Subject: Welding positioner for our own range

Hello,

We supply welding equipment to small fabrication shops, and we want a floor-standing welding positioner under our own name: a powered table that turns and tilts the work so the welder always has the seam in reach. We expect to sell 60 a year. Our fitters will service them on site, so wearing and electrical parts should be obtainable from trade stock.

The rated load is 500 kg, with its centre up to 150 mm off the table's axis and 250 mm above its face. The table must turn without end at 0.2 to 2 rpm, and tilt from level to 135 degrees in under 40 seconds. If the power fails, the work must stay where it is. Welders want to start and stop the rotation with both hands on the torch.

The table should be at least 700 mm across and, when level, no higher than 950 mm. With it upright, open frames 1,250 mm across the corners must turn clear of the floor and the machine. The bays we have measured are 1,250 mm long and 900 mm wide, leads not counted. Many customers rent their halls and may not drill the floor, so it must stand safely unbolted at full load. Our van's tail lift sets a limit of 500 kg for the machine.

Expect spatter, grinding dust and rough handling. The welding return is 400 A, and it must not find its way through bearings or gears. Supply is 400 V three-phase, 50 Hz, from a 16 A IEC 60309 socket. Some of those sockets are wired in the wrong phase order; the machine must then refuse to move.

To sell at our price, it has to leave your works at no more than €6,500, in small batches and without expensive tooling.

Please let us know how you would approach it.

Kind regards,
Purchasing

**Design reasoning**

**What the load asks of two axes**

500 kg weighs 4,905 N. Turning with the table upright, the 150 mm offset asks 4,905 × 0.15 = 736 Nm. For tilt, the height of the table face above the tilt axis matters: every 100 mm costs another 450 Nm or so. That argues against a spindle in a long bearing housing under the table. A slewing ring is 62 mm high and takes the overturning moment itself, so the face can lie 86.5 mm above the tilt axis. The load's centre is then √(150² + 336.5²) = 368 mm from that axis, and tilt needs 1,807 Nm. The table above the axis and the gearmotor and sector below it roughly balance.

**Holding the cradle**

A single column beside the table keeps one side open, but load, cradle and table together are 726 kg. Overhung by 300 mm, they put 7.1 kN × 0.3 = 2.1 kNm on the tilt bearing, which means a second slewing ring. I hang a flat cradle between two C-shaped side plates instead, on two 25 mm pins. The €6,500 also rules out castings: at 60 a year I don't want to pay for patterns, so the structure is cut plate, folded sheet and welding.

The axis height follows from the big frames. At 650 mm, the feet would leave a turning radius of √(558.5² + 278²) = 624 mm, just short of the 625 needed. I take 755 mm, which gives 719 mm, and the table face comes to 842 mm.

The machine must stand unbolted, and ballast would break the 500 kg limit, so the feet reach 306 mm ahead of the axis. At worst the load's centre is 62 mm beyond the toes: 0.3 kNm forwards. The machine's own weight, centred about 0.2 m behind the axis, holds back with roughly 2 kNm. Tabs with 12 mm holes are there for customers who may drill.

The underside of each arm slopes at 45 degrees, parallel to the table at full tilt. At the hard stop, the table's edge still clears the front wall by about 14 mm.

**Tilting through 135 degrees**

A cylinder on a 250 mm crank has only 96 mm of lever left at both ends of this travel, so it could need nearly 18 kN. A gearbox directly on the pivot would have to deliver the full 1,807 Nm. A toothed sector of module 5, with 124 teeth on the full circle and driven by an 18-tooth pinion, brings that down to 262 Nm, within a stock 350 Nm helical-worm gearbox.

The 2.56 Nm brake motor gives 2.56 × 2,067 × 0.42 = 2,220 Nm at the cradle, at 4 degrees a second: 34 seconds for the travel. The worm and the motor's brake are there to hold the load.

One sector on the right is enough. It costs half as much as two, and the cradle takes the one-sided torque at about 35 MPa of torsion beside the gearmotor's hole. The tooth force is 1,807/0.31 = 5.8 kN. On 20 mm of face, contact pressure is 190 × 2.5 × √(5,830/(20 × 90) × 7.89/6.89) = 915 MPa, too much for soft steel. The sector is C45, hobbed and hardened on its flanks, and the pinion is hardened 42CrMo4.

The gearbox sits on a 20 mm drive plate, held off the right side plate by three spacers with the pinion between them. That plate's nose is also the hard stop, 2.5 degrees beyond each end of the travel.

**Pins and noses**

With the load off to the right, the right pin carries 5.1 kN of weight and up to 5.7 kN along the teeth's line of pressure, so I design for 11 kN. That bends the arm at only about 14 MPa, and the pin's overhang twists it at roughly 50. The pin's seat matters more: 20 mm of plate alone would see almost 300 MPa at its edge, because the pin is overhung. A boss welded inside lengthens the seat to 40 mm and brings this to 63 MPa. Bosses and plates are reamed in line after welding. The flanged bushes are phosphor bronze and run at 22 MPa, greased through the pins.

**Turning the table**

The slewing ring has 79 internal teeth of module 4, shielded from spatter by table and cradle. A 17-tooth pinion and a 320:1 gearbox give 1,487:1. The 1.7 Nm motor then delivers 1,060 Nm up to 1.65 rpm and about 880 at 2 rpm, against 736 of load and an estimated 70 of friction. An inverter sets the speed. The worm's lead of 2.8 degrees should lock at rest, but vibration can make a worm creep, so the motor has a spring-applied brake. The load asks 736/1,487 = 0.5 Nm of it, and it holds 4. The inverter's output couldn't release it at low speed, so it has its own feed: 230 V between a phase and neutral, taken behind the line contactor and switched by the inverter's relay. With the brake, the motor ends 12 mm inside the cradle's edge.

The table is 800 mm across: larger than asked, and it leaves 50 mm each side in the bay. It is S235, 17.5 mm thick. Its hub is screwed on, so no weld draws the ring's seat out of flat.

**Keeping 400 A out of the bearings**

A clamp on the cradle would send the current through the balls. I put a bare steel ring under the table and press a 66 mm bronze shoe against it with a spring of about 180 N. Current leaves through a brass plunger, insulated from the cradle by a phenolic bush and nut. The shoe follows the ring's run-out and unscrews from its carrier when worn. A 16 mm² bond from cradle to frame keeps stray current off the motor's thin earth core.

If the table sat bare on its hub, a welding source earthed elsewhere would still draw part of the current through the balls. So a 5 mm phenolic ring lies between them, and the twelve M8 screws stand in phenolic bushes, their heads sunk into the hub. Upright, this joint carries 5.8 kN of weight and 736/0.209 = 3.5 kN from turning, 9.3 kN together at worst. Tightened to 8 kN each, the screws hold 12 × 8 × 0.15 = 14 kN by friction. The load's moment of 1.5 kNm pulls 1.2 kN on the worst screw. The bushes are squeezed only where the steel washers overlap the hub, between 13.2 and 16 mm across: 8,000/64 = 125 MPa, about half of what phenolic laminate bears across its layers.

**Electrics and leads**

A closed IP65 box hangs inside the body and comes out through the rear hatch, with plugs for motors, switches and pedal. The pedal frees both hands. A phase-sequence relay sits in the line contactor's coil circuit, so a wrongly wired socket moves nothing; the emergency stop drops the same contactor. Each limit switch first opens its own direction, then the line contactor. One conduit, 820 mm long, hangs in a loop between cradle and front wall, whose ends are about 450 mm apart at most. Its 16 mm bore takes the turn motor's lead, 8 mm thick with the brake's two cores, beside the 7 mm bond. Apart from the welding current, nothing electrical crosses the turning axis.

**Assembly and service**

The frame is welded, reamed and painted. The tilt drive goes in as a unit, then switches and control box. Cradle, turn drive, earth contact and table are built up on the bench. The cradle swings in between the noses and into mesh, and the pins are pressed in from outside. Each has an M8 thread that takes a grease nipple, or a puller when the pin must come out.

An eye on the deck would suit the frame alone: the finished machine's centre lies about 0.19 m ahead of it. The fixed parts, about 216 kg, are centred 0.376 m behind the axis and the tilting ones nearly on it, which puts the whole at 216 × 0.376/442 = 0.18 m. Each side plate therefore has three M16 holes for a swivel eye, 150, 180 and 210 mm behind the axis; weighing the first machine shows which pair hangs level. With the table upright, slings from a spreader beam rise clear behind it.

**Check against the brief**

- Tilt: met by calculation, 2,220 Nm against 1,807, over 135 degrees in 34 s of the 40 allowed.
- Turning: to be tested. At 2 rpm only 9% is in hand, with friction and gear efficiency estimated, and at 0.2 rpm the motor's own fan hardly cools it, while the brake's coil adds heat. The motor's temperature has to be worked out before release; if it is too high, the motor needs a separately driven fan.
- Holding without power: met by calculation for turning, not yet shown for tilt. Both axes have a worm and a spring-applied brake; the turn motor's holds 4 Nm against 0.5. The tilt motor's must hold well over 1,807/2,067 = 0.9 Nm, and its torque has still to be specified.
- Table and height: met, 800 mm across against 700 asked, and 842 mm high against 950 allowed.
- Frames of 1,250 mm, upright: met, 1,438 mm. Work more than about 900 mm across meets the front wall before 135 degrees, so full tilt is for smaller pieces.
- Bay: met, 1,106 mm of the 1,250 in length with the table swinging, and 800 of the 900 in width.
- Standing unbolted: met by calculation, roughly 2 kNm holding back against 0.3; to be tested at full load.
- Mass: met, 450 kg estimated against 500.
- Hands-free start, supply and phase order: met by the pedal and the relay, at about 3 A running from the 16 A socket. The turn brake needs the neutral of a five-pole socket; where that isn't wired, the table stays braked. Do all your customers' sockets have it? If not, the brake needs a 400 V coil and a relay to suit.
- Spatter and dust: the control box is sealed and the ring's teeth are shielded, but the tilt teeth are open; to be tested. Rough handling isn't shown: pendant, conduit and limit switches have to be tested against knocks.
- Welding return: met by design, even with a source that is earthed elsewhere, as the table is insulated from its hub and the plunger from the cradle. Heating at 400 A, the insulation in grinding dust, and whether the screws keep their tension on the phenolic are to be tested.
- Trade parts: partly met. Gearmotors, slewing ring and switchgear are stock; pinions, sector, pins, bushes and shoe are our own spares. The pinions must become stock gears with hardened teeth, and the bushes a stock flanged size; room for such a gear's hub, and the bores in the cradle's cheeks, have to be worked out. Would you take sector, pins and shoe as spares from us?
- €6,500: not costed; parts and working time have to be priced before release. Cut plate, one sector and stock drives serve it.

Four faults remain. The tilt teeth are open and need regular grease in a dusty shop, so their guard must keep off spatter and dust too. They can also crush fingers, and a bar before the pinion won't do: the gaps between the teeth are about 12 mm wide at their tips and could carry a fingertip under it. A fixed steel guard has to cover the mesh and the teeth that run into it, and clear the cradle at every tilt. Its shape has to be worked out, and the machine can't be released without it. At full tilt the table's edge comes within 28 mm of the front wall and can trap a hand, so the tilt selector must spring back to off. The centre nut stands 32 mm above the table, so flat work needs packing; the nut and the 8 mm pad under it have to become removable or move under the table. None of these changes is in the model below yet, nor are the stock gears and bushes.

design.py (build123d, millimetres) builds the pieces and their assembly, and ends with product, the parts list, where each made piece names the folder of its shop programs. Its other words: bodies: what moves as one, the first standing still; joins: how the copies of a body hold; joints: a tree, each at 0 in the pose drawn; stops: copies that meet at the end of a range; couples: gears, screws, belts and cables; followers: pushed along until they touch; springs: their two ends; cables: drawn only; order: each copy with the way it comes from, and how far; show: about six seconds of the product at work; carries: the load of its use; yearly: how many are made in a year; spec: the ratings, loads, sizes and flows of such a product; turn: leaves its place by turning; drives: what moves each axis; tools: tool points with their payload; unit: two parts of one bought reducer or screw. Part 1 of 3:

FILE: design.py
"""Two-axis welding positioner, 500 kg: a welded frame, a tilting cradle and a turning table."""
from math import acos, asin, atan2, cos, degrees, hypot, radians, sin, sqrt, tan
from types import SimpleNamespace

from build123d import *


# ---------------------------------------------------------------- axes
AXIS_Z = 755  # the tilt axis lies along y at x = 0; the feet point to -x
TILT_TRAVEL, OVERRUN = 135, 2.5  # the switches end the travel; the hard stops lie so much further at each end
PAYLOAD, LOAD_OFFSET, LOAD_HEIGHT = 500, 150, 250  # kg, with its centre off the table's axis and above its face
TILT, TURN = 4, -5

# ---------------------------------------------------------------- frame
PLATE = 20  # side plates, cradle, lug, sector and drive plate
INNER = 278  # half the width between the side plates
OUTER = INNER + PLATE
NOSE_R = 25
TOP = AXIS_Z + NOSE_R
TOE_X, THROAT_X, REAR_X = -306, 246, 668
TOE_Z, TOE_CHAMFER = 78, 28
HEEL_Z, HEEL_CHAMFER = 112, 42
REAR_CHAMFER = 196
TAB_L, TAB_W, TAB_T, TAB_OUT = 78, 66, 10, 32
ANCHOR_D, ANCHOR_EDGE = 12, 15
BOX_HOLES = [(x, z) for x in (302, 574) for z in (326, 616)]  # for a control box, left open
BOX_HOLE_D = 8.5
BOX_LEAD, BOX_LEAD_D = (420, 334), 27

DECK_X0, DECK_X1, DECK_T, DECK_R = 334, 690, 6, 5
DECK_Z = TOP - DECK_T / 2  # underside
LIFT_HOLES, LIFT_D = [(x, 750) for x in (150, 180, 210)], 16  # M16 for swivel eyes, over the finished machine's centre
WELD_LEG = 6
DECK_WELDS, DECK_WELD_L = (352, 402, 452), 34

WALL_X, WALL_Z0, WALL_FOLD_Z, WALL_LEAN = 262, 150, 540, 17
WALL_T, WALL_R = 8, 10
WINDOW_Y, WINDOW_UP = 57, 22  # notch for the tilt gearbox and the sector, from the fold up
WALL_HOLES, WALL_HOLE_D = [(-93, 395), (-152, 395)], 8
ELBOW_Y, ELBOW_UP = -240, 112
BACK_X, BACK_Z0, BACK_FOLD_Z, BACK_LEAN = 664, 165, 590, 45
BACK_T, BACK_R = 5, 6
HATCH_W, HATCH_Z0, HATCH_RIM, HATCH_R = 458, 275, 40, 10
TONGUE_W, TONGUE_H = 140, 50  # the hatch's sill rises to take the cover's upper screws
COVER_W, COVER_Z0, COVER_T, COVER_GAP = 480, 242, 2, 6
COVER_SCREWS = [(-190, 258), (190, 258), (-50, 307), (50, 307)]
GLAND_Z, MAINS_Y, LEAD_Y = 220, -213, -155
TIE_X, TIE_Z, TIE_LEG, TIE_T = 650, 200, 40, 5

SIGN_T, SIGN_R, RIVET_D, RIVET_L, RIVET_EDGE = 1, 2, 3, 6, 6
RIVET_HOLE_DEPTH = 8
BADGE = SimpleNamespace(x=212, z=655, w=136, h=140)
CHART = SimpleNamespace(x=240, z=655, w=192, h=140)
RATING = SimpleNamespace(x=95, z=711, w=82, h=28)

# ---------------------------------------------------------------- pivots
PIN_PRESS, BUSH_PRESS = 0.03, 0.05  # interference, on the diameter
RUN = 0.15  # the pin's play in the free bush; pressing the bush in takes up a third of it
LEAD_IN = 0.5
PIN_D, PIN_HEAD_D, PIN_PROUD = 25, 28, 6
PIN_TAPER = 0.5  # from the journal up to the press seat, in the gap beside the bush
ALIGN_D = 20  # a bar through both noses lines up the bosses for welding; the holes are opened afterwards
PULLER_D, PULLER_L = 8, 14  # M8 in the pin's head, for the grease nipple or a puller
GREASE_DEPTH, GREASE_CROSS_D, NIPPLE_L = 60, 3, 8
BOSS_D, BOSS_L = 38, 20.5
KEEPER_Z, KEEPER_L, DOG_D, DOG_L = 12, 8, 4, 1.5  # M6 set screw in the boss, whose dog stands in the pin's groove
BUSH_D, BUSH_FLANGE_T, SPOT_FACE_D, SPOT_FACE = 30, 3, 40, 1  # leaves 0.5 a side between the flanges and the bosses

# ---------------------------------------------------------------- cradle, measured from the tilt axis
CRADLE_X, CRADLE_Y = 266, 235  # half sizes
CRADLE_TOP = -20
CRADLE_UNDER = CRADLE_TOP - PLATE
CRADLE_MID = CRADLE_TOP - PLATE / 2
CORNER_R, CORNER_CHAMFER = 48, 45
HUMP_R, CHEEK_TOP, LUG_HALF = 28, -8, 88
LUG_BOLTS = (-58, 0, 58)
SECTOR_BOLTS = (-252, -140, -50, 50, 140, 252)
CHEEK_DOWELS = {"lug": (-29, 29), "sector": (-95, 95)}
EDGE_BOLT_L, EDGE_THREAD, EDGE_DRILL = 40, 23, 28
EDGE_DOWEL_D, EDGE_DOWEL_L, EDGE_DOWEL_DEPTH = 8, 36, 18
SECTOR_STEP_X, SECTOR_END_Z, SECTOR_STEP_R = 282, -28, 10
STRIKER_W, STRIKER_T, STRIKER_R, STRIKER_DROP, STRIKER_FOOT = 33, 5, 5, 76, 60
STRIKER_X, TILT_STRIKER_Y = 268, -86
STRIKER_HOLES, LEVEL_STRIKER_Y = (13, 35), -32  # from the end of the foot
# The strikers push the switches' levers end on: 15 degrees at the end of the travel, 30 at the hard stop. The levers are set on their splines.
LEVER_L, LEVER_SWING, ROLLER_D, LEVER_SLOT = 48, 40, 18, (56, 18)
TILT_SWITCH_UP, LEVEL_SWITCH_UP = 104, 99  # the levers' pivots, along the wall from its fold
SWITCH_SIZE, SWITCH_SIDE, SWITCH_HOLES, SWITCH_HOLE_DROP = (31, 90, 30), 26, 20, 22  # EN 50047

# ---------------------------------------------------------------- tilt gearing
PRESSURE_ANGLE, BACKLASH = 20, 0.25
ROOT_FILLET = 0.5  # of the module, on pinions
TILT_MODULE, SECTOR_TEETH = 5, 124
TILT_PINION = SimpleNamespace(module=TILT_MODULE, teeth=18, width=50, bore=35, key=(10, 8, 45), key_top=3.3)
TILT_CENTRES = TILT_MODULE * (SECTOR_TEETH + TILT_PINION.teeth) / 2
DRIVE_DIP = 21  # the line from the tilt axis to the pinion falls by this angle
SPACERS = [(4, 82), (102, 0), (4, -82)]  # from the pinion: along that line, and across it
SPACER_D, SPACER_L, DRIVE_EAR_R, DRIVE_SWING = 30, 62, 18, 20
PILOT_D, PILOT_DEPTH, PILOT_PLAY = 20, 4, 0.2  # the spacers' ends stand in both plates
DRIVE_Y = INNER - SPACER_L - PLATE  # the gearbox's flange face
STOP_FROM, STOP_TO = 246, 270  # the drive plate's stop faces, along the cradle's underside
DRIVE_WAIST = (46, -63)  # clears the sill of the wall's window
END_WASHER_D, END_WASHER_T = 46, 5

# ---------------------------------------------------------------- slewing ring and table
TURN_MODULE, RING_TEETH = 4, 79
TURN_PINION = SimpleNamespace(module=TURN_MODULE, teeth=17, width=40, bore=28, key=(8, 7, 32), key_top=3.3)
TURN_CENTRES = TURN_MODULE * (RING_TEETH - TURN_PINION.teeth) / 2
RING_D, RACE_H, RING_OUTER_PCD, RING_BOLTS = 466, 48, 440, 12  # the studs stand on the catalogue ring's circle
RING_H, BALL_PCD, BALL_D, BALLS, RACE_GAP, RING_INNER_PCD = 62, 395, 20, 48, 3, 355
NIPPLE_ANGLE = 165
GREASE_PORT_AT = (154, 0)  # M20 x 1.5 under the ring's teeth
SEAL_SQUEEZE = 0.4
RING_STUD_L = 45  # DIN 939 M12
RING_STUD_END, RING_THREAD = 15, 24
RING_DOWEL_D, RING_DOWEL_L, RING_DOWEL_DEPTH = 10, 20, 11
TABLE_D, TABLE_T, TABLE_TOP = 800, 17.5, 86.5
TABLE_UNDER = TABLE_TOP - TABLE_T
TRACK_D, TRACK_BORE, TRACK_T = 640, 486, 19.5
TRACK_WELDS, TRACK_WELD_ARC = 4, 17
RIM_BREAK = 0.6
HUB_D, HUB_BORE, HUB_LIP = 444, 326, 3
HUB_SEAT_D, HUB_SEAT, HUB_PLAY = 450, 1.5, 0.1  # cut in the table, round a spigot for the insulator's bore
HUB_SCREW_PCD, HUB_SCREW_L, HUB_THREAD, HUB_DRILL = 418, 30, 10.5, 12.5  # M8
HUB_HEAD_Z, HUB_SINK_D = 10.5, 20  # the screws' heads are sunk into the hub
INSULATOR_D, INSULATOR_T = 449, 5
SCREW_BUSH_D, SCREW_BUSH_HOLE_D, SCREW_BUSH_FLANGE_D, SCREW_BUSH_FLANGE_T = 13, 13.2, 19.5, 3
HUB_Z = CRADLE_TOP + RING_H - HUB_LIP  # underside
HUB_T = TABLE_UNDER + HUB_SEAT - INSULATOR_T - HUB_Z
HUB_PILOT_D = BALL_PCD - RACE_GAP + HUB_PLAY
PAD_W, PAD_T, PAD_R, NUT_CLOCK = 120, 8, 2, 15
PAD_HOLE, CENTRE_DEPTH = 31, 3  # a mandrel in the table's centre locates pad and nut for welding
TABLE_CLAMPS = 90  # four holes under the pad hold the table while its rim is cut

# ---------------------------------------------------------------- earth contact, measured from the cradle's underside
EARTH_AT = (CORNER_R - CRADLE_X, CORNER_R - CRADLE_Y)
SLEEVE_NECK_D, SLEEVE_TOP, SLEEVE_D, SLEEVE_END = 60, 50, 66, -62
SLEEVE_STEP_D, SLEEVE_STEP_Z = 57, 34
SLEEVE_PLAY, SET_SCREW_L = 0.2, 30
SLEEVE_FLANGE_D, SLEEVE_FLANGE_T, SLEEVE_PCD, SLEEVE_CLOCK = 102, 12, 82, 205
SLEEVE_BORE, SLEEVE_LIP_D, SLEEVE_LIP = 48, 44, 6
NUT_THREAD, NUT_PITCH, NUT_THREAD_L, NUT_RELIEF = 52, 1.5, 11, 3  # M52 x 1.5
NUT_HOLE_D = 9  # lets the nut come back by up to a turn to take the anti-turn screw
NUT_D, NUT_H, NUT_SLOT_W, NUT_SLOT_DEPTH = 60, 16, 6, 4
LINER_BORE, LINER_END, LINER_CAP = 42, -31.5, 12
STEM_D, STEM_END, STEM_FLATS, STEM_FLAT_L, LUG_HOLE_D, LUG_HOLE_Z = 32, -116, 24, 32, 13, -99
STEM_PLAY = 0.3
COLLAR_D, COLLAR_Z, COLLAR_T = 41, 26, 8
STUD_D, STUD_L, STUD_RELIEF = 12, 16, 3  # M12
GUIDE_Z, GUIDE_W, GUIDE_L, GUIDE_DEPTH = -43, 6.6, 26, 3.5  # anti-turn screw and its groove
GUIDE_CLOCK = SLEEVE_CLOCK - 180  # so that the stem's flats face across the machine
SPRING_D, SPRING_WIRE, SPRING_COILS, SPRING_FREE, SPRING_SEAT = 41, 4, 3, 69, -32  # 180 N; slack before the nut leaves its thread
SPRING_FITTED = COLLAR_Z - SPRING_SEAT
SHOE_D, SHOE_H, CARRIER_T = 66, 28, 10  # the height is that of shoe and carrier together
SHOE_PCD, SHOE_CLOCK = 52, 45
CARRIER_BOSS_D, CARRIER_BOSS_H, SHOE_THREAD, SHOE_DRILL = 25, 7, 11.5, 13
SHOE_Z = TABLE_UNDER - TRACK_T - SHOE_H - CRADLE_UNDER
HANGER_ANGLE = 210  # with the conduit's fitting out, a key reaches the table's screws through its hole
BOND_AT = (-85, -105)  # the cradle's earth bolt

# ---------------------------------------------------------------- gearmotors: helical stage, then worm stage
FLANGE_D, FLANGE_T, FLANGE_PCD, SPIGOT_D, SPIGOT_H = 160, 15, 130, 110, 4  # the gearboxes' output flange, with four M10
WORM_DEPTH, WORM_R, BARREL_R, STAGE_HALF, STAGE_TOP = 91, 14, 33, 27, 74
TURN_GEAR = SimpleNamespace(
    centres=63, helical=4, worm=80, offset=55, stage_y=-38, nose=104, stage_h=77, shaft=35, bearing=(35, 62, 18), shoulder=38,
    pinion=TURN_PINION, motor=118, motor_flange=140, body=165, cowl=90, stator=90, rotor=54, brake=42, rpm=2460, torque=1.7, efficiency=0.42)
TILT_GEAR = SimpleNamespace(  # IEC 71 brake motor, 32008 output bearings
    centres=75, helical=5, worm=60, offset=61, stage_y=-48, nose=92, stage_h=84, shaft=40, bearing=(40, 68, 19), shoulder=13,
    pinion=TILT_PINION, motor=136, motor_flange=160, body=180, cowl=98, stator=108, rotor=66, brake=42, rpm=1380, torque=2.56, efficiency=0.42)
SMALL_BEARING = (15, 35, 11)  # 6202

# ---------------------------------------------------------------- electrics
CASE_Y, CASE_Z, CASE_W, CASE_H, CASE_DEPTH = -109, 530, 230, 400, 156  # the control box; its 0.4 m2 shed 45 W at a rise of 20 K
CASE_T, CASE_R, CASE_RIM, GASKET_T, STANDOFF = 1.5, 4, 12, 2, 8
POST_D, POST_L, POST_THREAD, POST_DRILL = 16, 80, 14, 17
POST_AT = [(x, y) for x in (-85, 85) for y in (-155, -10)]
PANEL_W, PANEL_H, PANEL_T, PANEL_EDGE, PANEL_R = 204, 370, 4, 9, 5
RAIL_W, RAIL_H, RAIL_END = 35, 7.5, 15  # EN 60715 top-hat rail
RAIL_L, SHORT_RAIL_L = 190, 100
UPPER_RAIL, LOWER_RAIL, SHORT_RAIL_AT = 118, -143, (45, 18)
INVERTER_AT, INVERTER_SIZE, INVERTER_HOLES = (-60, -10), (72, 142, 130), (60, 130)
TRANSFORMER_AT, TRANSFORMER_SIZE, TRANSFORMER_HOLES = (30, -64), (78, 80, 82), (56, 66)
EARTH_STUD_AT, FRAME_EARTH_AT = (-88, -97), (-104, -235)
BREAKER_AT, FUSE_AT, RELAY_AT, OVERLOAD_AT, K1, K2, K3 = -66, -29, -10, 23, 70, 22, 68
TERMINALS, TERMINAL_W, TERMINAL_H, TERMINAL_MOUTH = 32, 5.2, 60, 40  # two decks
ENTRY_ROWS = (CASE_T + STANDOFF + PANEL_T + TERMINAL_MOUTH, 110)
ENTRIES = {"mains": (2, 0, 25), "pendant": (10, 0, 20), "pedal": (17, 0, 16), "tilt limit": (24, 0, 16), "level limit": (31, 0, 16),
           "earth": (1, 1, 16), "turn": (14, 1, 20), "tilt": (27, 1, 20)}  # in the box's floor: under which terminal, the row, the thread
SOCKET_H, SOCKET_THREAD, PLUG_L = 15, 9, 32
PENDANT_AT, PEDAL_AT, PLUG_AT, COIL_AT, PEDAL_COIL_AT = (575, 50), (475, -70), (470, -232), (482, -15), (320, 190)

# ---------------------------------------------------------------- fasteners
CLEAR = {4: 4.5, 5: 5.5, 6: 6.6, 8: 9, 10: 11, 12: 13.5}
PITCH = {4: 0.7, 5: 0.8, 6: 1, 8: 1.25, 10: 1.5, 12: 1.75}
HEX = {6: (10, 4, 5.2), 10: (16, 6.4, 8.4), 12: (18, 7.5, 10.8), 30: (46, 18.7, 24)}  # across flats, head, nut
WASHER = {6: (6.4, 12, 1.6), 8: (8.4, 16, 1.6), 10: (10.7, 16.6, 2.5), 12: (13, 24, 2.5)}
DRILL_POINT = 118
SINK = 2.24  # ISO 10642 head over thread diameter
UP = (Align.CENTER, Align.CENTER, Align.MIN)
DOWN = (Align.CENTER, Align.CENTER, Align.MAX)


# ================================================================ sketches and places
def polar(radius, angle):
    return radius * cos(radians(angle)), radius * sin(radians(angle))


def circle_of(diameter, count, start=0):
    return [polar(diameter / 2, start + k * 360 / count) for k in range(count)]


def corners(w, h, at=(0, 0)):
    return [(at[0] + i * w / 2, at[1] + j * h / 2) for i in (-1, 1) for j in (-1, 1)]


def half_section(points):
    """The (radius, z) outline of a turned piece."""
    with BuildSketch(Plane.XZ) as section:
        with BuildLine():
            Polyline(*points, close=True)
        make_face()
    return section.sketch


def tube_section(bore, d, z0, z1, edge=0):
    r0, r1, e = bore / 2, d / 2, edge
    if not edge:
        return half_section([(r0, z0), (r1, z0), (r1, z1), (r0, z1)])
    return half_section([(r0 + e, z0), (r1 - e, z0), (r1, z0 + e), (r1, z1 - e), (r1 - e, z1), (r0 + e, z1), (r0, z1 - e), (r0, z0 + e)])


def fold(first, second, angle, t, r):
    """A sheet with one fold. first and second run to the fold's outer corner; a and b are the flat parts of the legs."""
    back = (r + t) * tan(radians(angle / 2))
    upper = Plane.XY.location * Pos(0, first, 0) * Rot(angle, 0, 0)
    return SimpleNamespace(first=first, second=second, a=first - back, b=second - back, angle=angle, t=t, r=r, upper=Plane(upper))


def fold_section(f):
    """The folded sheet's section: the first leg runs along y, and the second rises toward z."""
    def on_arc(radius, angle):
        return f.a + radius * sin(radians(angle)), f.r + f.t - radius * cos(radians(angle))

    run = Vector(polar(f.b, f.angle))
    with BuildSketch(Plane.YZ) as section:
        with BuildLine():
            outer = ThreePointArc(*(on_arc(f.r + f.t, k * f.angle / 2) for k in range(3)))
            inner = ThreePointArc(*(on_arc(f.r, k * f.angle / 2) for k in range(3)))
            Polyline(outer @ 0, (0, 0), (0, f.t), inner @ 0)
            Polyline(outer @ 1, outer @ 1 + run, inner @ 1 + run, inner @ 1)
        make_face()
    return section.sketch


def toothed(module, teeth, root, tip, backlash):
    """An involute wheel between two radii, with a tooth on +x."""
    base = module * teeth / 2 * cos(radians(PRESSURE_ANGLE))

    def half_angle(radius):
        roll = acos(min(base / radius, 1))
        at_pitch = 90 / teeth - degrees(backlash / (module * teeth))
        return at_pitch + degrees(tan(radians(PRESSURE_ANGLE))) - PRESSURE_ANGLE - degrees(tan(roll) - roll)

    start = max(root, base)
    radii = [start + (tip - start) * (k / 5) ** 1.5 for k in range(6)]
    step, foot = 360 / teeth, half_angle(start)
    blend = ROOT_FILLET * module if start - root > ROOT_FILLET * module else 0
    neck, floor = sqrt(root * (root + 2 * blend)), foot + degrees(asin(blend / (root + blend)))
    with BuildLine() as tooth:
        for side in (-1, 1):
            Spline(*(polar(r, side * half_angle(r)) for r in radii))
            if root < start:
                Line(polar(neck, side * foot), polar(start, side * foot))
            if blend:
                RadiusArc(polar(neck, side * foot), polar(root, side * floor), side * blend)
        ThreePointArc(*(polar(tip, side * half_angle(tip)) for side in (-1, 0, 1)))
        ThreePointArc(*(polar(root, a) for a in (floor, step / 2, step - floor)))
    with BuildSketch() as wheel:
        add(Face(Wire([edge.rotate(Axis.Z, k * step) for k in range(teeth) for edge in tooth.edges()])))
    return wheel.sketch


def spur(module, teeth):
    pitch_r = module * teeth / 2
    return toothed(module, teeth, pitch_r - 1.25 * module, pitch_r + module, BACKLASH)


def sign_rivets(sign):
    w, h = sign.w - 2 * RIVET_EDGE, sign.h - 2 * RIVET_EDGE
    return corners(w, h) if sign is not RATING else [(-w / 2, 0), (w / 2, 0)]


def terminal_x(k):
    return (k - (TERMINALS + 1) / 2) * TERMINAL_W


def entry(name):
    """A lead's way through the control box's floor; z points out."""
    k, row, _ = ENTRIES[name]
    return Pos(terminal_x(k), -CASE_H / 2, ENTRY_ROWS[row]) * Rot(90, 0, 0)


def rivets_on_plate(*signs):
    return [(s.x + x, s.z + z) for s in signs for x, z in sign_rivets(s)]


def on_drive_line(along, across=0):
    """A place on the side plate, from the tilt pinion's centre."""
    (x, z), (dx, dz) = polar(TILT_CENTRES + along, -DRIVE_DIP), polar(across, 90 - DRIVE_DIP)
    return x + dx, AXIS_Z + z + dz


WALL = fold(WALL_FOLD_Z - WALL_Z0, (DECK_Z - WALL_FOLD_Z) / cos(radians(WALL_LEAN)), WALL_LEAN, WALL_T, WALL_R)
BACK = fold(BACK_FOLD_Z - BACK_Z0, (DECK_Z - BACK_FOLD_Z) / cos(radians(BACK_LEAN)), BACK_LEAN, BACK_T, BACK_R)
COVER = fold(BACK_FOLD_Z - COVER_Z0 + COVER_T * tan(radians(BACK_LEAN / 2)), BACK.second - COVER_GAP, BACK_LEAN, COVER_T, BACK_R + BACK_T)
STRIKER = fold(STRIKER_FOOT, STRIKER_DROP, 90, STRIKER_T, STRIKER_R)
ELBOW_HOLE_D = 20.5
LEVER_AT = [(TILT_STRIKER_Y, TILT_SWITCH_UP), (LEVEL_STRIKER_Y, LEVEL_SWITCH_UP)]
SWITCH_HOLE_AT = [(SWITCH_SIDE + x * SWITCH_HOLES / 2, -SWITCH_HOLE_DROP) for x in (-1, 1)]
SWITCH_SCREW_AT = [(y - side, up + drop) for y, up in LEVER_AT for side, drop in SWITCH_HOLE_AT]
BACK_GLANDS = [(MAINS_Y, 25.5), (LEAD_Y, 20.5)]
RING_BOLT_AT = [p for p in circle_of(RING_OUTER_PCD, RING_BOLTS) if abs(p[0]) > 1]
RING_DOWEL_AT = circle_of(RING_OUTER_PCD, 2, 135)
TURN_FLANGE_AT = [(x, TURN_CENTRES + y) for x, y in circle_of(FLANGE_PCD, 4)]
SLEEVE_SCREW_AT = [(EARTH_AT[0] + x, EARTH_AT[1] + y) for x, y in circle_of(SLEEVE_PCD, 3, SLEEVE_CLOCK)]
STRIKER_AT = [(-1, TILT_STRIKER_Y), (1, LEVEL_STRIKER_Y)]
STRIKER_SCREW_AT = [(way * (STRIKER_X - STRIKER_FOOT + s), y) for way, y in STRIKER_AT for s in STRIKER_HOLES]
HANGER_AT = polar(RING_INNER_PCD / 2, HANGER_ANGLE)
DRIVE_FLANGE_AT = circle_of(FLANGE_PCD, 4, -DRIVE_DIP - DRIVE_SWING)
HUB_SCREW_AT = circle_of(HUB_SCREW_PCD, RING_BOLTS, 180 / RING_BOLTS)
SHOE_SCREW_AT = circle_of(SHOE_PCD, 3, SHOE_CLOCK)
PANEL_BOLT_AT = corners(PANEL_W - 2 * PANEL_EDGE, PANEL_H - 2 * PANEL_EDGE)
LID_SCREW_AT = [(x * (CASE_W - CASE_RIM - CASE_T) / 2, y * (CASE_H - CASE_RIM - CASE_T) / 2) for x in (-1, 1) for y in (-1, 0, 1)]
RAILS = [((0, UPPER_RAIL), RAIL_L), ((0, LOWER_RAIL), RAIL_L), (SHORT_RAIL_AT, SHORT_RAIL_L)]
RAIL_SCREW_AT = [(x + way * (length / 2 - RAIL_END), y) for (x, y), length in RAILS for way in (-1, 1)]
UNIT_SCREW_AT = corners(*INVERTER_HOLES, INVERTER_AT) + corners(*TRANSFORMER_HOLES, TRANSFORMER_AT)


# ================================================================ frame
def side_outline():
    slope = AXIS_Z - NOSE_R * sqrt(2)  # x + z along the edge under the nose
    chin = Vector(0, AXIS_Z) + Vector(polar(NOSE_R, 225))
    with BuildSketch() as outline:
        with BuildLine():
            Polyline(chin, (THROAT_X, slope - THROAT_X), (THROAT_X, HEEL_Z + HEEL_CHAMFER), (THROAT_X - HEEL_CHAMFER, HEEL_Z),
                     (TOE_X + TOE_CHAMFER, TOE_Z), (TOE_X, TOE_Z - TOE_CHAMFER), (TOE_X, TAB_T), (REAR_X, TAB_T),
                     (REAR_X, TOP - REAR_CHAMFER), (REAR_X - REAR_CHAMFER, TOP), (0, TOP))
            ThreePointArc((0, TOP), (-NOSE_R, AXIS_Z), chin)
        make_face()
    return outline.sketch


def make_left_side_plate():
    with BuildPart() as plate:
        extrude(side_outline(), PLATE, dir=(0, 0, 1))
        with Locations((0, AXIS_Z, PLATE)):
            CounterSinkHole(PIN_D / 2, PIN_D / 2 + LEAD_IN, counter_sink_angle=90)
        with Locations(BOX_HOLES):
            Hole(BOX_HOLE_D / 2)
        with Locations(BOX_LEAD):
            Hole(BOX_LEAD_D / 2)
        with Locations(LIFT_HOLES):
            Hole(LIFT_D / 2)  # M16
        with Locations([(x, z, PLATE) for x, z in rivets_on_plate(BADGE)]):
            Hole(RIVET_D / 2, RIVET_HOLE_DEPTH)
    return plate.part


def make_right_side_plate():
    with BuildPart() as plate:
        extrude(side_outline(), PLATE, dir=(0, 0, 1))
        with Locations(Pos(0, AXIS_Z) * Rot(180, 0, 0)):
            CounterSinkHole(PIN_D / 2, PIN_D / 2 + LEAD_IN, counter_sink_angle=90)
        with Locations([(*on_drive_line(*s), PLATE) for s in SPACERS]):
            CounterBoreHole(CLEAR[12] / 2, PILOT_D / 2, PILOT_DEPTH)
            with Locations((0, 0, -PILOT_DEPTH)):
                Cone(0, PILOT_D / 2, PILOT_D / 2 / tan(radians(DRILL_POINT / 2)), align=DOWN, mode=Mode.SUBTRACT)
        with Locations(LIFT_HOLES):
            Hole(LIFT_D / 2)  # M16
        with Locations(rivets_on_plate(CHART, RATING)):
            Cylinder(RIVET_D / 2, RIVET_HOLE_DEPTH, align=UP, mode=Mode.SUBTRACT)
    return plate.part


def make_front_wall():
    with BuildPart() as wall:
        extrude(fold_section(WALL), INNER, both=True)
        with BuildSketch(WALL.upper):
            with Locations((WINDOW_Y, WINDOW_UP)):
                Rectangle(INNER, WALL.second, align=Align.MIN)
            with Locations((ELBOW_Y, ELBOW_UP)):
                Circle(ELBOW_HOLE_D / 2)
            with Locations(LEVER_AT):
                SlotOverall(*LEVER_SLOT, rotation=90)
            with Locations(SWITCH_SCREW_AT):
                Circle(CLEAR[4] / 2)
        extrude(amount=WALL_T, mode=Mode.SUBTRACT)
        with Locations([(y, z - WALL_Z0) for y, z in WALL_HOLES]):
            Hole(WALL_HOLE_D / 2)
    return wall.part


def hatch_outline(height):
    """From the sill upward."""
    with BuildSketch() as hatch:
        Rectangle(HATCH_W, height, align=(Align.CENTER, Align.MIN))
        Rectangle(TONGUE_W, TONGUE_H, align=(Align.CENTER, Align.MIN), mode=Mode.SUBTRACT)
        fillet(hatch.vertices(), HATCH_R)
    return hatch.sketch


def make_rear_wall():
    with BuildPart() as wall:
        extrude(fold_section(BACK), INNER, both=True)
        with BuildSketch():  # the hatch runs through the fold
            with Locations((0, HATCH_Z0 - BACK_Z0)):
                add(hatch_outline(BACK_FOLD_Z - HATCH_Z0 + 2 * HATCH_R))
        extrude(amount=2 * BACK_T, mode=Mode.SUBTRACT)
        with BuildSketch(BACK.upper):
            with Locations((0, -2 * HATCH_R)):
                RectangleRounded(HATCH_W, BACK.second - HATCH_RIM + 2 * HATCH_R, HATCH_R, align=(Align.CENTER, Align.MIN))
        extrude(amount=2 * BACK_T, mode=Mode.SUBTRACT)
        with Locations([(-y, z - BACK_Z0) for y, z in COVER_SCREWS]):
            Hole(5 / 2)  # M5
        for y, d in BACK_GLANDS:
            with Locations((-y, GLAND_Z - BACK_Z0)):
                Hole(d / 2)
    return wall.part


def make_rear_cover():
    with BuildPart() as cover:
        extrude(fold_section(COVER), COVER_W / 2, both=True)
        with Locations([(-y, z - COVER_Z0) for y, z in COVER_SCREWS]):
            Hole(CLEAR[5] / 2)
    return cover.part


def make_deck():
    with BuildPart() as deck:
        with BuildSketch() as outline:
            Rectangle(DECK_X1 - DECK_X0, 2 * INNER, align=(Align.MIN, Align.CENTER))
            fillet(outline.vertices().group_by(Axis.X)[-1], DECK_R)
        extrude(amount=DECK_T)
    return deck.part


def make_anchor_tab():
    with BuildPart() as tab:
        with BuildSketch():
            RectangleRounded(TAB_L, TAB_W, 2)
        extrude(amount=TAB_T)
        with Locations((0, TAB_W / 2 - ANCHOR_EDGE)):
            Hole(ANCHOR_D / 2)
    return tab.part


def make_cross_tie():
    with BuildPart() as tie:
        with BuildSketch():
            Rectangle(TIE_LEG, TIE_T, align=Align.MIN)
            Rectangle(TIE_T, TIE_LEG, align=Align.MIN)
        extrude(amount=INNER, both=True)
    return tie.part


def make_panel_post():
    with BuildPart() as post:
        Cylinder(POST_D / 2, POST_L, align=UP)
        chamfer(post.edges().sort_by(Axis.Z)[-1], LEAD_IN)
        with Locations((0, 0, POST_L)):
            Hole(6 / 2, POST_THREAD)  # M6
            Hole(5 / 2, POST_DRILL)
    return post.part


def sign_plate(sign):
    with BuildPart() as plate:
        with BuildSketch():
            RectangleRounded(sign.w, sign.h, SIGN_R)
        extrude(amount=SIGN_T)
        with Locations(sign_rivets(sign)):
            Hole((RIVET_D + 0.3) / 2)
    return plate.part


def make_badge():
    return sign_plate(BADGE)


def make_load_chart():
    return sign_plate(CHART)


def make_rating_plate():
    return sign_plate(RATING)


def make_panel():
    with BuildPart() as panel:
        with BuildSketch():
            RectangleRounded(PANEL_W, PANEL_H, PANEL_R)
        extrude(amount=PANEL_T)
        with Locations(PANEL_BOLT_AT):
            Hole(CLEAR[6] / 2)
        with Locations(EARTH_STUD_AT):
            Hole(CLEAR[6] / 2)
        with Locations(RAIL_SCREW_AT + UNIT_SCREW_AT):
            Hole(4 / 2)  # M4
    return panel.part


# ================================================================ pivots
GREASE_D = round(PULLER_D - PITCH[PULLER_D], 1)
PIN_END = CRADLE_Y + LEAD_IN
PIN_JOURNAL, PIN_SHANK = INNER - BOSS_L - PIN_TAPER - PIN_END, OUTER - PIN_END
PIN_L = PIN_SHANK + PIN_PROUD
PIN_GROOVE_Z, PIN_GROOVE_W = PIN_JOURNAL + PIN_TAPER + KEEPER_Z, DOG_D + 0.5
BUSH_L = PLATE - SPOT_FACE


def make_pivot_pin():
    journal, seat, head = (PIN_D - RUN) / 2, (PIN_D + PIN_PRESS) / 2, PIN_HEAD_D / 2
    with BuildPart() as pin:
        revolve(half_section([(0, 0), (journal - 1, 0), (journal, 1), (journal, PIN_JOURNAL), (seat, PIN_JOURNAL + PIN_TAPER), (seat, PIN_SHANK),
                              (head, PIN_SHANK), (head, PIN_L - 1), (head - 1, PIN_L), (0, PIN_L)]), Axis.Z)
        revolve(tube_section(PIN_D - 2 * DOG_L, PIN_HEAD_D, PIN_GROOVE_Z - PIN_GROOVE_W / 2, PIN_GROOVE_Z + PIN_GROOVE_W / 2), Axis.Z, mode=Mode.SUBTRACT)
        with Locations((0, 0, PIN_L)):
            Hole(PULLER_D / 2, PULLER_L)
            Hole(GREASE_D / 2, GREASE_DEPTH)
        with Locations((0, 0, PIN_JOURNAL / 2)):
            Cylinder(GREASE_CROSS_D / 2, PIN_D, rotation=(0, 90, 0), mode=Mode.SUBTRACT)
    return pin.part


def make_pivot_boss():
    """Welded inside the nose; z = 0 is its thrust face."""
    with BuildPart() as boss:
        Cylinder(BOSS_D / 2, BOSS_L, align=UP)
        chamfer(boss.edges().sort_by(Axis.Z)[0], 1)
        Hole(PIN_D / 2)
        with Locations((0, 0, KEEPER_Z)):
            Cylinder(6 / 2, BOSS_D, rotation=(0, 90, 0), align=UP, mode=Mode.SUBTRACT)  # M6
    return boss.part


def make_pivot_bush():
    bore, seat, flange, top, e = PIN_D / 2, (BUSH_D + BUSH_PRESS) / 2, BOSS_D / 2, BUSH_L + BUSH_FLANGE_T, LEAD_IN
    with BuildPart() as bush:
        revolve(half_section([(bore + e, 0), (seat - e, 0), (seat, e), (seat, BUSH_L), (flange, BUSH_L), (flange, top - 1), (flange - 1, top),
                              (bore + e, top), (bore, top - e), (bore, e)]), Axis.Z)
    return bush.part


# ================================================================ cradle
def make_cradle_plate():
    with BuildPart() as plate:
        with BuildSketch() as outline:
            Rectangle(2 * CRADLE_X, 2 * CRADLE_Y)
            front, rear = outline.vertices().group_by(Axis.Y)[0].sort_by(Axis.X)
            fillet(front, CORNER_R)
            chamfer(outline.vertices().group_by(Axis.Y)[0].sort_by(Axis.X)[-1], CORNER_CHAMFER)
        extrude(amount=PLATE)
        with Locations((0, TURN_CENTRES)):
            Hole(SPIGOT_D / 2)
        with Locations([(x, y, PLATE) for x, y in TURN_FLANGE_AT]):
            CounterSinkHole(CLEAR[10] / 2, SINK * 10 / 2, counter_sink_angle=90)
        with Locations(EARTH_AT):
            Hole(SLEEVE_NECK_D / 2)
        with Locations(RING_BOLT_AT):
            Hole(CLEAR[12] / 2)
        with Locations([(x, y, PLATE) for x, y in RING_DOWEL_AT]):
            Hole(RING_DOWEL_D / 2, RING_DOWEL_DEPTH)
        with Locations([*SLEEVE_SCREW_AT, *STRIKER_SCREW_AT, BOND_AT]):
            Hole(6 / 2)  # M6
        with Locations((*EARTH_AT, PLATE / 2)):
            Cylinder(6 / 2, CORNER_R + 1, rotation=(0, -90, 0), align=UP, mode=Mode.SUBTRACT)  # M6
        with Locations(HANGER_AT, GREASE_PORT_AT):
            Hole(20 / 2)  # M20 x 1.5
        for way, bolts, dowels in ((-1, LUG_BOLTS, CHEEK_DOWELS["lug"]), (1, SECTOR_BOLTS, CHEEK_DOWELS["sector"])):
            edge = Plane((0, way * CRADLE_Y, PLATE / 2), x_dir=(1, 0, 0), z_dir=(0, way, 0))
            with Locations([edge.location * Pos(x, 0) for x in bolts]):
                Hole(10 / 2, EDGE_THREAD)  # M10
                Hole((10 - PITCH[10]) / 2, EDGE_DRILL)
            with Locations([edge.location * Pos(x, 0) for x in dowels]):
                Hole(EDGE_DOWEL_D / 2, EDGE_DOWEL_DEPTH)
    return plate.part


def lug_outline():
    with BuildSketch() as outline:
        with Locations((0, CRADLE_UNDER)):
            RectangleRounded(2 * LUG_HALF, CHEEK_TOP - CRADLE_UNDER, 2, align=(Align.CENTER, Align.MIN))
        Circle(HUMP_R)
    return outline.sketch


def sector_outline(teeth=True):
    """Without teeth: the blank."""
    tip = TILT_MODULE * (SECTOR_TEETH / 2 + 1)
    with BuildSketch() as outline:
        if teeth:
            add(spur(TILT_MODULE, SECTOR_TEETH))
        else:
            Circle(tip)
        with Locations((0, SECTOR_END_Z)):
            Rectangle(3 * tip, 2 * tip, align=(Align.CENTER, Align.MIN), mode=Mode.SUBTRACT)
        with Locations((0, CHEEK_TOP)):
            RectangleRounded(2 * SECTOR_STEP_X, 4 * SECTOR_STEP_R, SECTOR_STEP_R, align=(Align.CENTER, Align.MAX))
        Circle(HUMP_R)
    return outline.sketch


def cheek(outline, bolts, dowels):
    with BuildPart() as plate:
        extrude(outline, PLATE, dir=(0, 0, 1))
        with Locations((0, 0, PLATE)):
            CounterBoreHole(BUSH_D / 2, SPOT_FACE_D / 2, SPOT_FACE)
        with Locations([(x, CRADLE_MID) for x in bolts]):
            Hole(CLEAR[10] / 2)
        with Locations([(x, CRADLE_MID) for x in dowels]):
            Hole(EDGE_DOWEL_D / 2)
    return plate.part


def make_pivot_lug():
    return cheek(lug_outline(), LUG_BOLTS, CHEEK_DOWELS["lug"])


def make_sector():
    return cheek(sector_outline(), SECTOR_BOLTS, CHEEK_DOWELS["sector"])


def make_striker():
    with BuildPart() as striker:
        extrude(fold_section(STRIKER), STRIKER_W / 2, both=True)
        with Locations([(0, s) for s in STRIKER_HOLES]):
            Hole(CLEAR[6] / 2)
    return striker.part


# ================================================================ open gearing
def pinion(p):
    with BuildPart() as wheel:
        extrude(spur(p.module, p.teeth), p.width, dir=(0, 0, 1))
        Hole(p.bore / 2)
        chamfer(wheel.edges().filter_by(GeomType.CIRCLE).filter_by(lambda e: abs(e.radius - p.bore / 2) < 0.01), LEAD_IN)
        with BuildSketch():  # DIN 6885 keyway
            Rectangle(p.bore / 2 + p.key_top, p.key[0], align=(Align.MIN, Align.CENTER))
        extrude(amount=p.width, mode=Mode.SUBTRACT)
    return wheel.part


def make_tilt_pinion():
    return pinion(TILT_PINION)


def make_turn_pinion():
    return pinion(TURN_PINION)


def make_end_washer():
    with BuildPart() as washer:
        Cylinder(END_WASHER_D / 2, END_WASHER_T, align=UP)
        Hole(CLEAR[10] / 2)
    return washer.part


def on_stop(tilt, x):
    """Where a point of the cradle's underside lies on the drive plate, at this tilt."""
    along, across = polar(hypot(x, CRADLE_UNDER), degrees(atan2(CRADLE_UNDER, x)) + tilt + DRIVE_DIP)
    return TILT_CENTRES - along, across


def drive_plate_outline():
    """x points from the pinion to the tilt axis. The cradle comes to rest on one flank of the nose or the other if it overruns."""
    def facing(ear, point, side):
        dx, dy = point[0] - ear[0], point[1] - ear[1]
        return degrees(atan2(dy, dx) + side * acos(DRIVE_EAR_R / hypot(dx, dy)))

    upper, middle, lower = [(-u, v) for u, v in SPACERS]
    nose = [DRIVE_WAIST] + [on_stop(TILT_TRAVEL + OVERRUN, -x) for x in (STOP_TO, STOP_FROM)] + [on_stop(-OVERRUN, x) for x in (STOP_FROM, STOP_TO)]
    top, bottom = facing(upper, nose[-1], 1), facing(lower, nose[0], -1)  # the ways that the straight edges face
    rear = degrees(atan2(upper[0] - middle[0], -upper[1]))
    with BuildSketch() as outline:
        with BuildLine():
            ears = [CenterArc(upper, DRIVE_EAR_R, top, rear - top), CenterArc(middle, DRIVE_EAR_R, rear, 360 - 2 * rear), CenterArc(lower, DRIVE_EAR_R, -rear, rear + bottom)]
            for arc, following in zip(ears, ears[1:]):
                Line(arc @ 1, following @ 0)
            Polyline(ears[-1] @ 1, *nose, ears[0] @ 0)
        make_face()
    return outline.sketch


def make_drive_plate():
    with BuildPart() as plate:
        extrude(drive_plate_outline(), PLATE, dir=(0, 0, 1))
        Hole(SPIGOT_D / 2)
        with Locations(DRIVE_FLANGE_AT):
            Hole(CLEAR[10] / 2)
        with Locations([(-u, v, PLATE) for u, v in SPACERS]):
            CounterBoreHole(12 / 2, PILOT_D / 2, PILOT_DEPTH)  # M12
    return plate.part


def make_drive_spacer():
    with BuildPart() as spacer:
        Cylinder(SPACER_D / 2, SPACER_L, align=UP)
        with Locations((0, 0, SPACER_L / 2)):
            Cylinder((PILOT_D - PILOT_PLAY) / 2, SPACER_L + 2 * (PILOT_DEPTH - 1))
        ends = spacer.edges().filter_by(GeomType.CIRCLE).group_by(Axis.Z)
        chamfer(ends[0] + ends[-1], LEAD_IN)
        Hole(CLEAR[12] / 2)
    return spacer.part


# ================================================================ table
def make_table():
    with BuildPart() as table:
        Cylinder(TABLE_D / 2, TABLE_T, align=UP)
        chamfer(table.edges().sort_by(Axis.Z)[-1], RIM_BREAK)
        revolve(tube_section(HUB_BORE - HUB_PLAY, HUB_SEAT_D, 0, HUB_SEAT), Axis.Z, mode=Mode.SUBTRACT)
        with Locations([Pos(x, y, HUB_SEAT) * Rot(180, 0, 0) for x, y in HUB_SCREW_AT]):
            Hole(8 / 2, HUB_THREAD)  # M8
            Hole(round(8 - PITCH[8], 1) / 2, HUB_DRILL)
        with Locations((0, 0, TABLE_T)):
            Hole(PAD_HOLE / 2, CENTRE_DEPTH)
        with GridLocations(TABLE_CLAMPS, TABLE_CLAMPS, 2, 2):
            Hole(CLEAR[6] / 2)
    return table.part


def make_earth_ring():
    with BuildPart() as ring:
        Cylinder(TRACK_D / 2, TRACK_T, align=UP)
        Hole(TRACK_BORE / 2)
    return ring.part


def make_table_hub():
    with BuildPart() as hub:
        Cylinder(HUB_D / 2, HUB_T, align=UP)
        Hole(HUB_BORE / 2)
        Cylinder(HUB_PILOT_D / 2, HUB_LIP, align=UP, mode=Mode.SUBTRACT)
        rims = hub.edges().filter_by(GeomType.CIRCLE).group_by(Axis.Z)
        chamfer([rims[k].sort_by(SortBy.RADIUS)[0] for k in (0, -1)], LEAD_IN)
        with PolarLocations(RING_INNER_PCD / 2, RING_BOLTS):
            Hole(12 / 2)  # M12
        with Locations(HUB_SCREW_AT):
            Hole(SCREW_BUSH_HOLE_D / 2)
            Cylinder(HUB_SINK_D / 2, HUB_HEAD_Z + WASHER[8][2] + SCREW_BUSH_FLANGE_T, align=UP, mode=Mode.SUBTRACT)
    return hub.part


def make_table_insulator():
    with BuildPart() as insulator:
        Cylinder(INSULATOR_D / 2, INSULATOR_T, align=UP)
        Hole(HUB_BORE / 2)
        with Locations(HUB_SCREW_AT):
            Hole(SCREW_BUSH_HOLE_D / 2)
    return insulator.part


def make_screw_bush():
    """Keeps a hub screw off the hub; it ends 0.5 short of the table."""
    with BuildPart() as bush:
        Cylinder(SCREW_BUSH_FLANGE_D / 2, SCREW_BUSH_FLANGE_T, align=UP)
        Cylinder(SCREW_BUSH_D / 2, HUB_T + INSULATOR_T - HUB_HEAD_Z - WASHER[8][2] - 0.5, align=UP)
        Hole(WASHER[8][0] / 2)
    return bush.part


def make_centre_pad():
    with BuildPart() as pad:
        with BuildSketch():
            RectangleRounded(PAD_W, PAD_W, PAD_R)
        extrude(amount=PAD_T)
        Hole(PAD_HOLE / 2)
    return pad.part


def make_straight_weld(length, height):
    """Along x; it leans on a wall at y = 0."""
    with BuildPart() as weld:
        with BuildSketch(Plane.YZ):
            Polygon((0, 0), (WELD_LEG, 0), (0, height), align=None)
        extrude(amount=length / 2, both=True)
    return weld.part


def make_ring_weld():
    with BuildPart() as weld:
        revolve(half_section([(TRACK_D / 2, 0), (TRACK_D / 2, -WELD_LEG), (TRACK_D / 2 + WELD_LEG, 0)]), Axis.Z, TRACK_WELD_ARC)
    return weld.part


def make_pad_weld():
    with BuildPart() as weld:
        with BuildSketch():
            RectangleRounded(PAD_W + 2 * WELD_LEG, PAD_W + 2 * WELD_LEG, PAD_R + WELD_LEG)
        with BuildSketch(Plane.XY.offset(WELD_LEG)):
            RectangleRounded(PAD_W + 1, PAD_W + 1, PAD_R + 0.5)
        loft(ruled=True)
        with BuildSketch():
            RectangleRounded(PAD_W, PAD_W, PAD_R)
        extrude(amount=WELD_LEG, mode=Mode.SUBTRACT)
    return weld.part


def make_nut_weld():
    corner = HEX[30][0] / 2 / cos(radians(30))
    with BuildPart() as weld:
        Cone(corner + WELD_LEG, corner + 0.5, WELD_LEG, align=UP)
        with BuildSketch():
            RegularPolygon(corner, 6)
        extrude(amount=WELD_LEG, mode=Mode.SUBTRACT)
    return weld.part

# ================================================================ earth contact
def make_earth_sleeve():
    neck, step, body, flange = (SLEEVE_NECK_D - SLEEVE_PLAY) / 2, SLEEVE_STEP_D / 2, SLEEVE_D / 2, SLEEVE_FLANGE_D / 2
    thread_end, lip = SLEEVE_END + NUT_THREAD_L, SLEEVE_TOP - SLEEVE_LIP
    with BuildPart() as sleeve:
        revolve(half_section([(NUT_THREAD / 2, SLEEVE_END), (body - 1, SLEEVE_END), (body, SLEEVE_END + 1), (body, -SLEEVE_FLANGE_T),
                              (flange - 1, -SLEEVE_FLANGE_T), (flange, 1 - SLEEVE_FLANGE_T), (flange, 0), (neck, 0), (neck, SLEEVE_STEP_Z),
                              (step, SLEEVE_STEP_Z + 1), (step, SLEEVE_TOP - 1), (step - 1, SLEEVE_TOP),
                              (SLEEVE_LIP_D / 2, SLEEVE_TOP), (SLEEVE_LIP_D / 2, lip), (SLEEVE_BORE / 2, lip),
                              (SLEEVE_BORE / 2, thread_end + NUT_RELIEF), (NUT_THREAD / 2 + 0.2, thread_end + NUT_RELIEF),
                              (NUT_THREAD / 2 + 0.2, thread_end), (NUT_THREAD / 2, thread_end)]), Axis.Z)
        with Locations([Pos(x, y, -SLEEVE_FLANGE_T) * Rot(180, 0, 0) for x, y in circle_of(SLEEVE_PCD, 3)]):
            Cylinder(CLEAR[6] / 2, SLEEVE_FLANGE_T, align=DOWN, mode=Mode.SUBTRACT)
            Cone(0, SINK * 6 / 2, SINK * 6 / 2, align=DOWN, mode=Mode.SUBTRACT)
        with Locations((0, 0, GUIDE_Z)):
            Cylinder(6 / 2, SLEEVE_D, rotation=(0, 90, 0), align=UP, mode=Mode.SUBTRACT)  # M6
    return sleeve.part


def make_insulating_bush():
    seat, nose, guide = (SLEEVE_BORE + 0.08) / 2, (SLEEVE_LIP_D - 0.2) / 2, (STEM_D + STEM_PLAY) / 2
    lip, cap = SLEEVE_TOP - SLEEVE_LIP, SLEEVE_TOP - LINER_CAP
    with BuildPart() as bush:
        revolve(half_section([(LINER_BORE / 2, LINER_END), (seat, LINER_END), (seat, lip - LEAD_IN), (seat - LEAD_IN, lip), (nose, lip),
                              (nose, SLEEVE_TOP), (guide, SLEEVE_TOP), (guide, cap), (LINER_BORE / 2, cap)]), Axis.Z)
    return bush.part


def make_sleeve_nut():
    guide, spigot, head = (STEM_D + STEM_PLAY) / 2, (SLEEVE_BORE - 0.2) / 2, NUT_D / 2
    end, thread_end, relief = SLEEVE_END - NUT_H, SLEEVE_END + NUT_THREAD_L, NUT_THREAD / 2 - 1.2
    with BuildPart() as nut:
        revolve(half_section([(guide, end), (head - 1, end), (head, end + 1), (head, SLEEVE_END), (relief, SLEEVE_END),
                              (relief, SLEEVE_END + NUT_RELIEF), (NUT_THREAD / 2, SLEEVE_END + NUT_RELIEF), (NUT_THREAD / 2, thread_end + 1),
                              (NUT_THREAD / 2 - 1, thread_end + 2), (spigot, thread_end + 2), (spigot, SPRING_SEAT - LEAD_IN),
                              (spigot - LEAD_IN, SPRING_SEAT), (guide, SPRING_SEAT)]), Axis.Z)
        with BuildSketch(Plane.XY.offset(end)):  # for a hook spanner
            with PolarLocations(head, 4):
                SlotOverall(2 * NUT_SLOT_DEPTH, NUT_SLOT_W)
        extrude(amount=NUT_H, mode=Mode.SUBTRACT)
        with Locations((0, 0, GUIDE_Z)):
            Cylinder(NUT_HOLE_D / 2, NUT_D, rotation=(0, 90, 0), align=UP, mode=Mode.SUBTRACT)
    return nut.part


def make_earth_plunger():
    stem, collar, stud, top = STEM_D / 2, COLLAR_D / 2, STUD_D / 2, SHOE_Z + STUD_L
    with BuildPart() as plunger:
        revolve(half_section([(0, STEM_END), (stem - 1, STEM_END), (stem, STEM_END + 1), (stem, COLLAR_Z), (collar, COLLAR_Z),
                              (collar, COLLAR_Z + COLLAR_T), (stem, COLLAR_Z + COLLAR_T), (stem, SHOE_Z - LEAD_IN), (stem - LEAD_IN, SHOE_Z),
                              (stud - 1.5, SHOE_Z), (stud - 1.5, SHOE_Z + STUD_RELIEF), (stud, SHOE_Z + STUD_RELIEF), (stud, top - 1.5),
                              (stud - 1.5, top), (0, top)]), Axis.Z)
        with Locations([(0, way * (STEM_FLATS + STEM_D) / 2, STEM_END) for way in (-1, 1)]):  # flats for the return lead's lug
            Box(STEM_D, STEM_D, STEM_FLAT_L, align=UP, mode=Mode.SUBTRACT)
        with Locations((0, 0, LUG_HOLE_Z)):
            Cylinder(LUG_HOLE_D / 2, STEM_D, rotation=(90, 0, 0), mode=Mode.SUBTRACT)
        with BuildSketch(Plane(Rot(0, 0, GUIDE_CLOCK) * Plane.YZ.offset(stem).location)):
            with Locations((0, GUIDE_Z + GUIDE_DEPTH)):
                SlotOverall(GUIDE_L, GUIDE_W, rotation=90)
        extrude(amount=-GUIDE_DEPTH, mode=Mode.SUBTRACT)
    return plunger.part


def make_shoe_carrier():
    """To change the shoe in place, the plunger is unscrewed from below and the carrier comes out sideways."""
    with BuildPart() as carrier:
        Cylinder(SHOE_D / 2, CARRIER_T, align=UP)
        chamfer(carrier.edges().filter_by(GeomType.CIRCLE), LEAD_IN)
        Cylinder((CARRIER_BOSS_D - SLEEVE_PLAY) / 2, CARRIER_T + CARRIER_BOSS_H, align=UP)
        chamfer(carrier.edges().sort_by(Axis.Z)[-1], LEAD_IN)
        Hole(STUD_D / 2)  # M12
        with Locations(SHOE_SCREW_AT):
            Hole(CLEAR[6] / 2)
    return carrier.part


def make_earth_shoe():
    with BuildPart() as shoe:
        Cylinder(SHOE_D / 2, SHOE_H - CARRIER_T, align=UP)
        chamfer(shoe.edges().filter_by(GeomType.CIRCLE), LEAD_IN)
        Cylinder(CARRIER_BOSS_D / 2, CARRIER_BOSS_H + 1, align=UP, mode=Mode.SUBTRACT)
        with Locations([Pos(x, y) * Rot(180, 0, 0) for x, y in SHOE_SCREW_AT]):
            Hole(6 / 2, SHOE_THREAD)  # M6
            Hole(5 / 2, SHOE_DRILL)
    return shoe.part


def make_earth_spring():
    with BuildPart() as spring:
        revolve(tube_section(SPRING_D - 2 * SPRING_WIRE, SPRING_D, 0, SPRING_FITTED), Axis.Z)
    return spring.part


# ================================================================ bought: slewing ring
BALL_Z = RING_H / 2


def raceway():
    with BuildSketch(Plane.XZ) as groove:
        with Locations((BALL_PCD / 2, BALL_Z)):
            Circle(BALL_D / 2 + 0.05)
    return groove.sketch


def make_outer_race():
    with BuildPart() as race:
        revolve(tube_section(BALL_PCD + RACE_GAP, RING_D, 0, RACE_H, 1), Axis.Z)
        revolve(raceway(), Axis.Z, mode=Mode.SUBTRACT)
        with Locations(RING_BOLT_AT):
            Cylinder(12 / 2, RING_THREAD, align=UP, mode=Mode.SUBTRACT)  # M12
        with Locations(RING_DOWEL_AT):
            Cylinder(RING_DOWEL_D / 2, RING_DOWEL_DEPTH, align=UP, mode=Mode.SUBTRACT)
        with Locations(Rot(0, 0, NIPPLE_ANGLE) * Pos(RING_D / 2 - 1, 0, BALL_Z) * Rot(0, 90, 0)):  # grease nipple
            Cylinder(4.5, 5, align=UP)
            Cylinder(2.5, 10, align=UP)
            with Locations((0, 0, 11)):
                Sphere(3.3)
    return race.part


def make_inner_race():
    pitch_r = TURN_MODULE * RING_TEETH / 2
    with BuildPart() as race:
        revolve(tube_section(pitch_r, BALL_PCD - RACE_GAP, RING_H - RACE_H, RING_H, LEAD_IN), Axis.Z)
        revolve(raceway(), Axis.Z, mode=Mode.SUBTRACT)
        gaps = toothed(TURN_MODULE, RING_TEETH, pitch_r - 0.8 * TURN_MODULE, pitch_r + 1.25 * TURN_MODULE, -BACKLASH)
        extrude(gaps, RING_H, dir=(0, 0, 1), mode=Mode.SUBTRACT)
        with PolarLocations(RING_INNER_PCD / 2, RING_BOLTS):
            Hole(CLEAR[12] / 2)
    return race.part


def make_ball_cage():  # balls and spacers as one
    with BuildPart() as cage:
        revolve(tube_section(BALL_PCD - 1.5, BALL_PCD + 1.5, BALL_Z - BALL_D / 2 - 2, BALL_Z + BALL_D / 2 + 2), Axis.Z)
        with Locations((0, 0, BALL_Z)):
            with PolarLocations(BALL_PCD / 2, BALLS, start_angle=180 / BALLS):
                Sphere(BALL_D / 2, rotation=(0, 90, 0))
    return cage.part


def make_race_seal():
    inner, outer = (BALL_PCD - RACE_GAP) / 2 - SEAL_SQUEEZE, (BALL_PCD + RACE_GAP) / 2
    with BuildPart() as seal:
        revolve(half_section([(outer, 0), (outer, 3), (inner, 3), (inner, 2), (outer - 1, 0)]), Axis.Z)
    return seal.part


# ================================================================ bought: gearmotors
# The output shaft stands on z, with the flange's face at z = 0. Worm and motor lie along y.
def worm_plane(g):
    """On the worm's axis, level with the output shaft; z points to the motor."""
    return Plane((-g.centres, 0, -WORM_DEPTH), x_dir=(1, 0, 0), z_dir=(0, -1, 0))


def motor_plane(g):
    """On the motor's axis, at its flange; z points to the fan."""
    return Plane((g.offset - g.centres, g.stage_y - 2 * STAGE_HALF, -WORM_DEPTH), x_dir=(1, 0, 0), z_dir=(0, -1, 0))


def wheel_r(g):
    return g.centres - WORM_R - 0.5


def helical_r(g):
    return g.offset * g.helical / (g.helical + 1)


def stage_wall(g):
    """Where the helical stage's room begins, from the output shaft toward the motor."""
    return STAGE_HALF - g.stage_y - 3


def output_bearings(g):
    return -WORM_DEPTH - 20 - g.bearing[2], -FLANGE_T - g.bearing[2]


def worm_bearings(g):
    return 12 - g.nose, stage_wall(g) - 3 - SMALL_BEARING[2]


def stage_outline(g, at):
    front, rear, h = helical_r(g) + 21, g.offset + g.motor_flange / 2 + 2, g.stage_h
    with BuildSketch(worm_plane(g).offset(at)) as outline:
        Polygon((-front, STAGE_TOP), (-front, 35 - h), (50 - front, -h), (rear - 36, -h), (rear, 36 - h), (rear, STAGE_TOP - 36), (rear - 36, STAGE_TOP), align=None)
        fillet(outline.vertices(), 8)
    return outline.sketch


def stage_room(g):
    with BuildSketch(worm_plane(g).offset(stage_wall(g))) as room:
        Circle(helical_r(g) + 4)
        with Locations((g.offset, 0)):
            Circle(SMALL_BEARING[1] / 2)
    return room.sketch
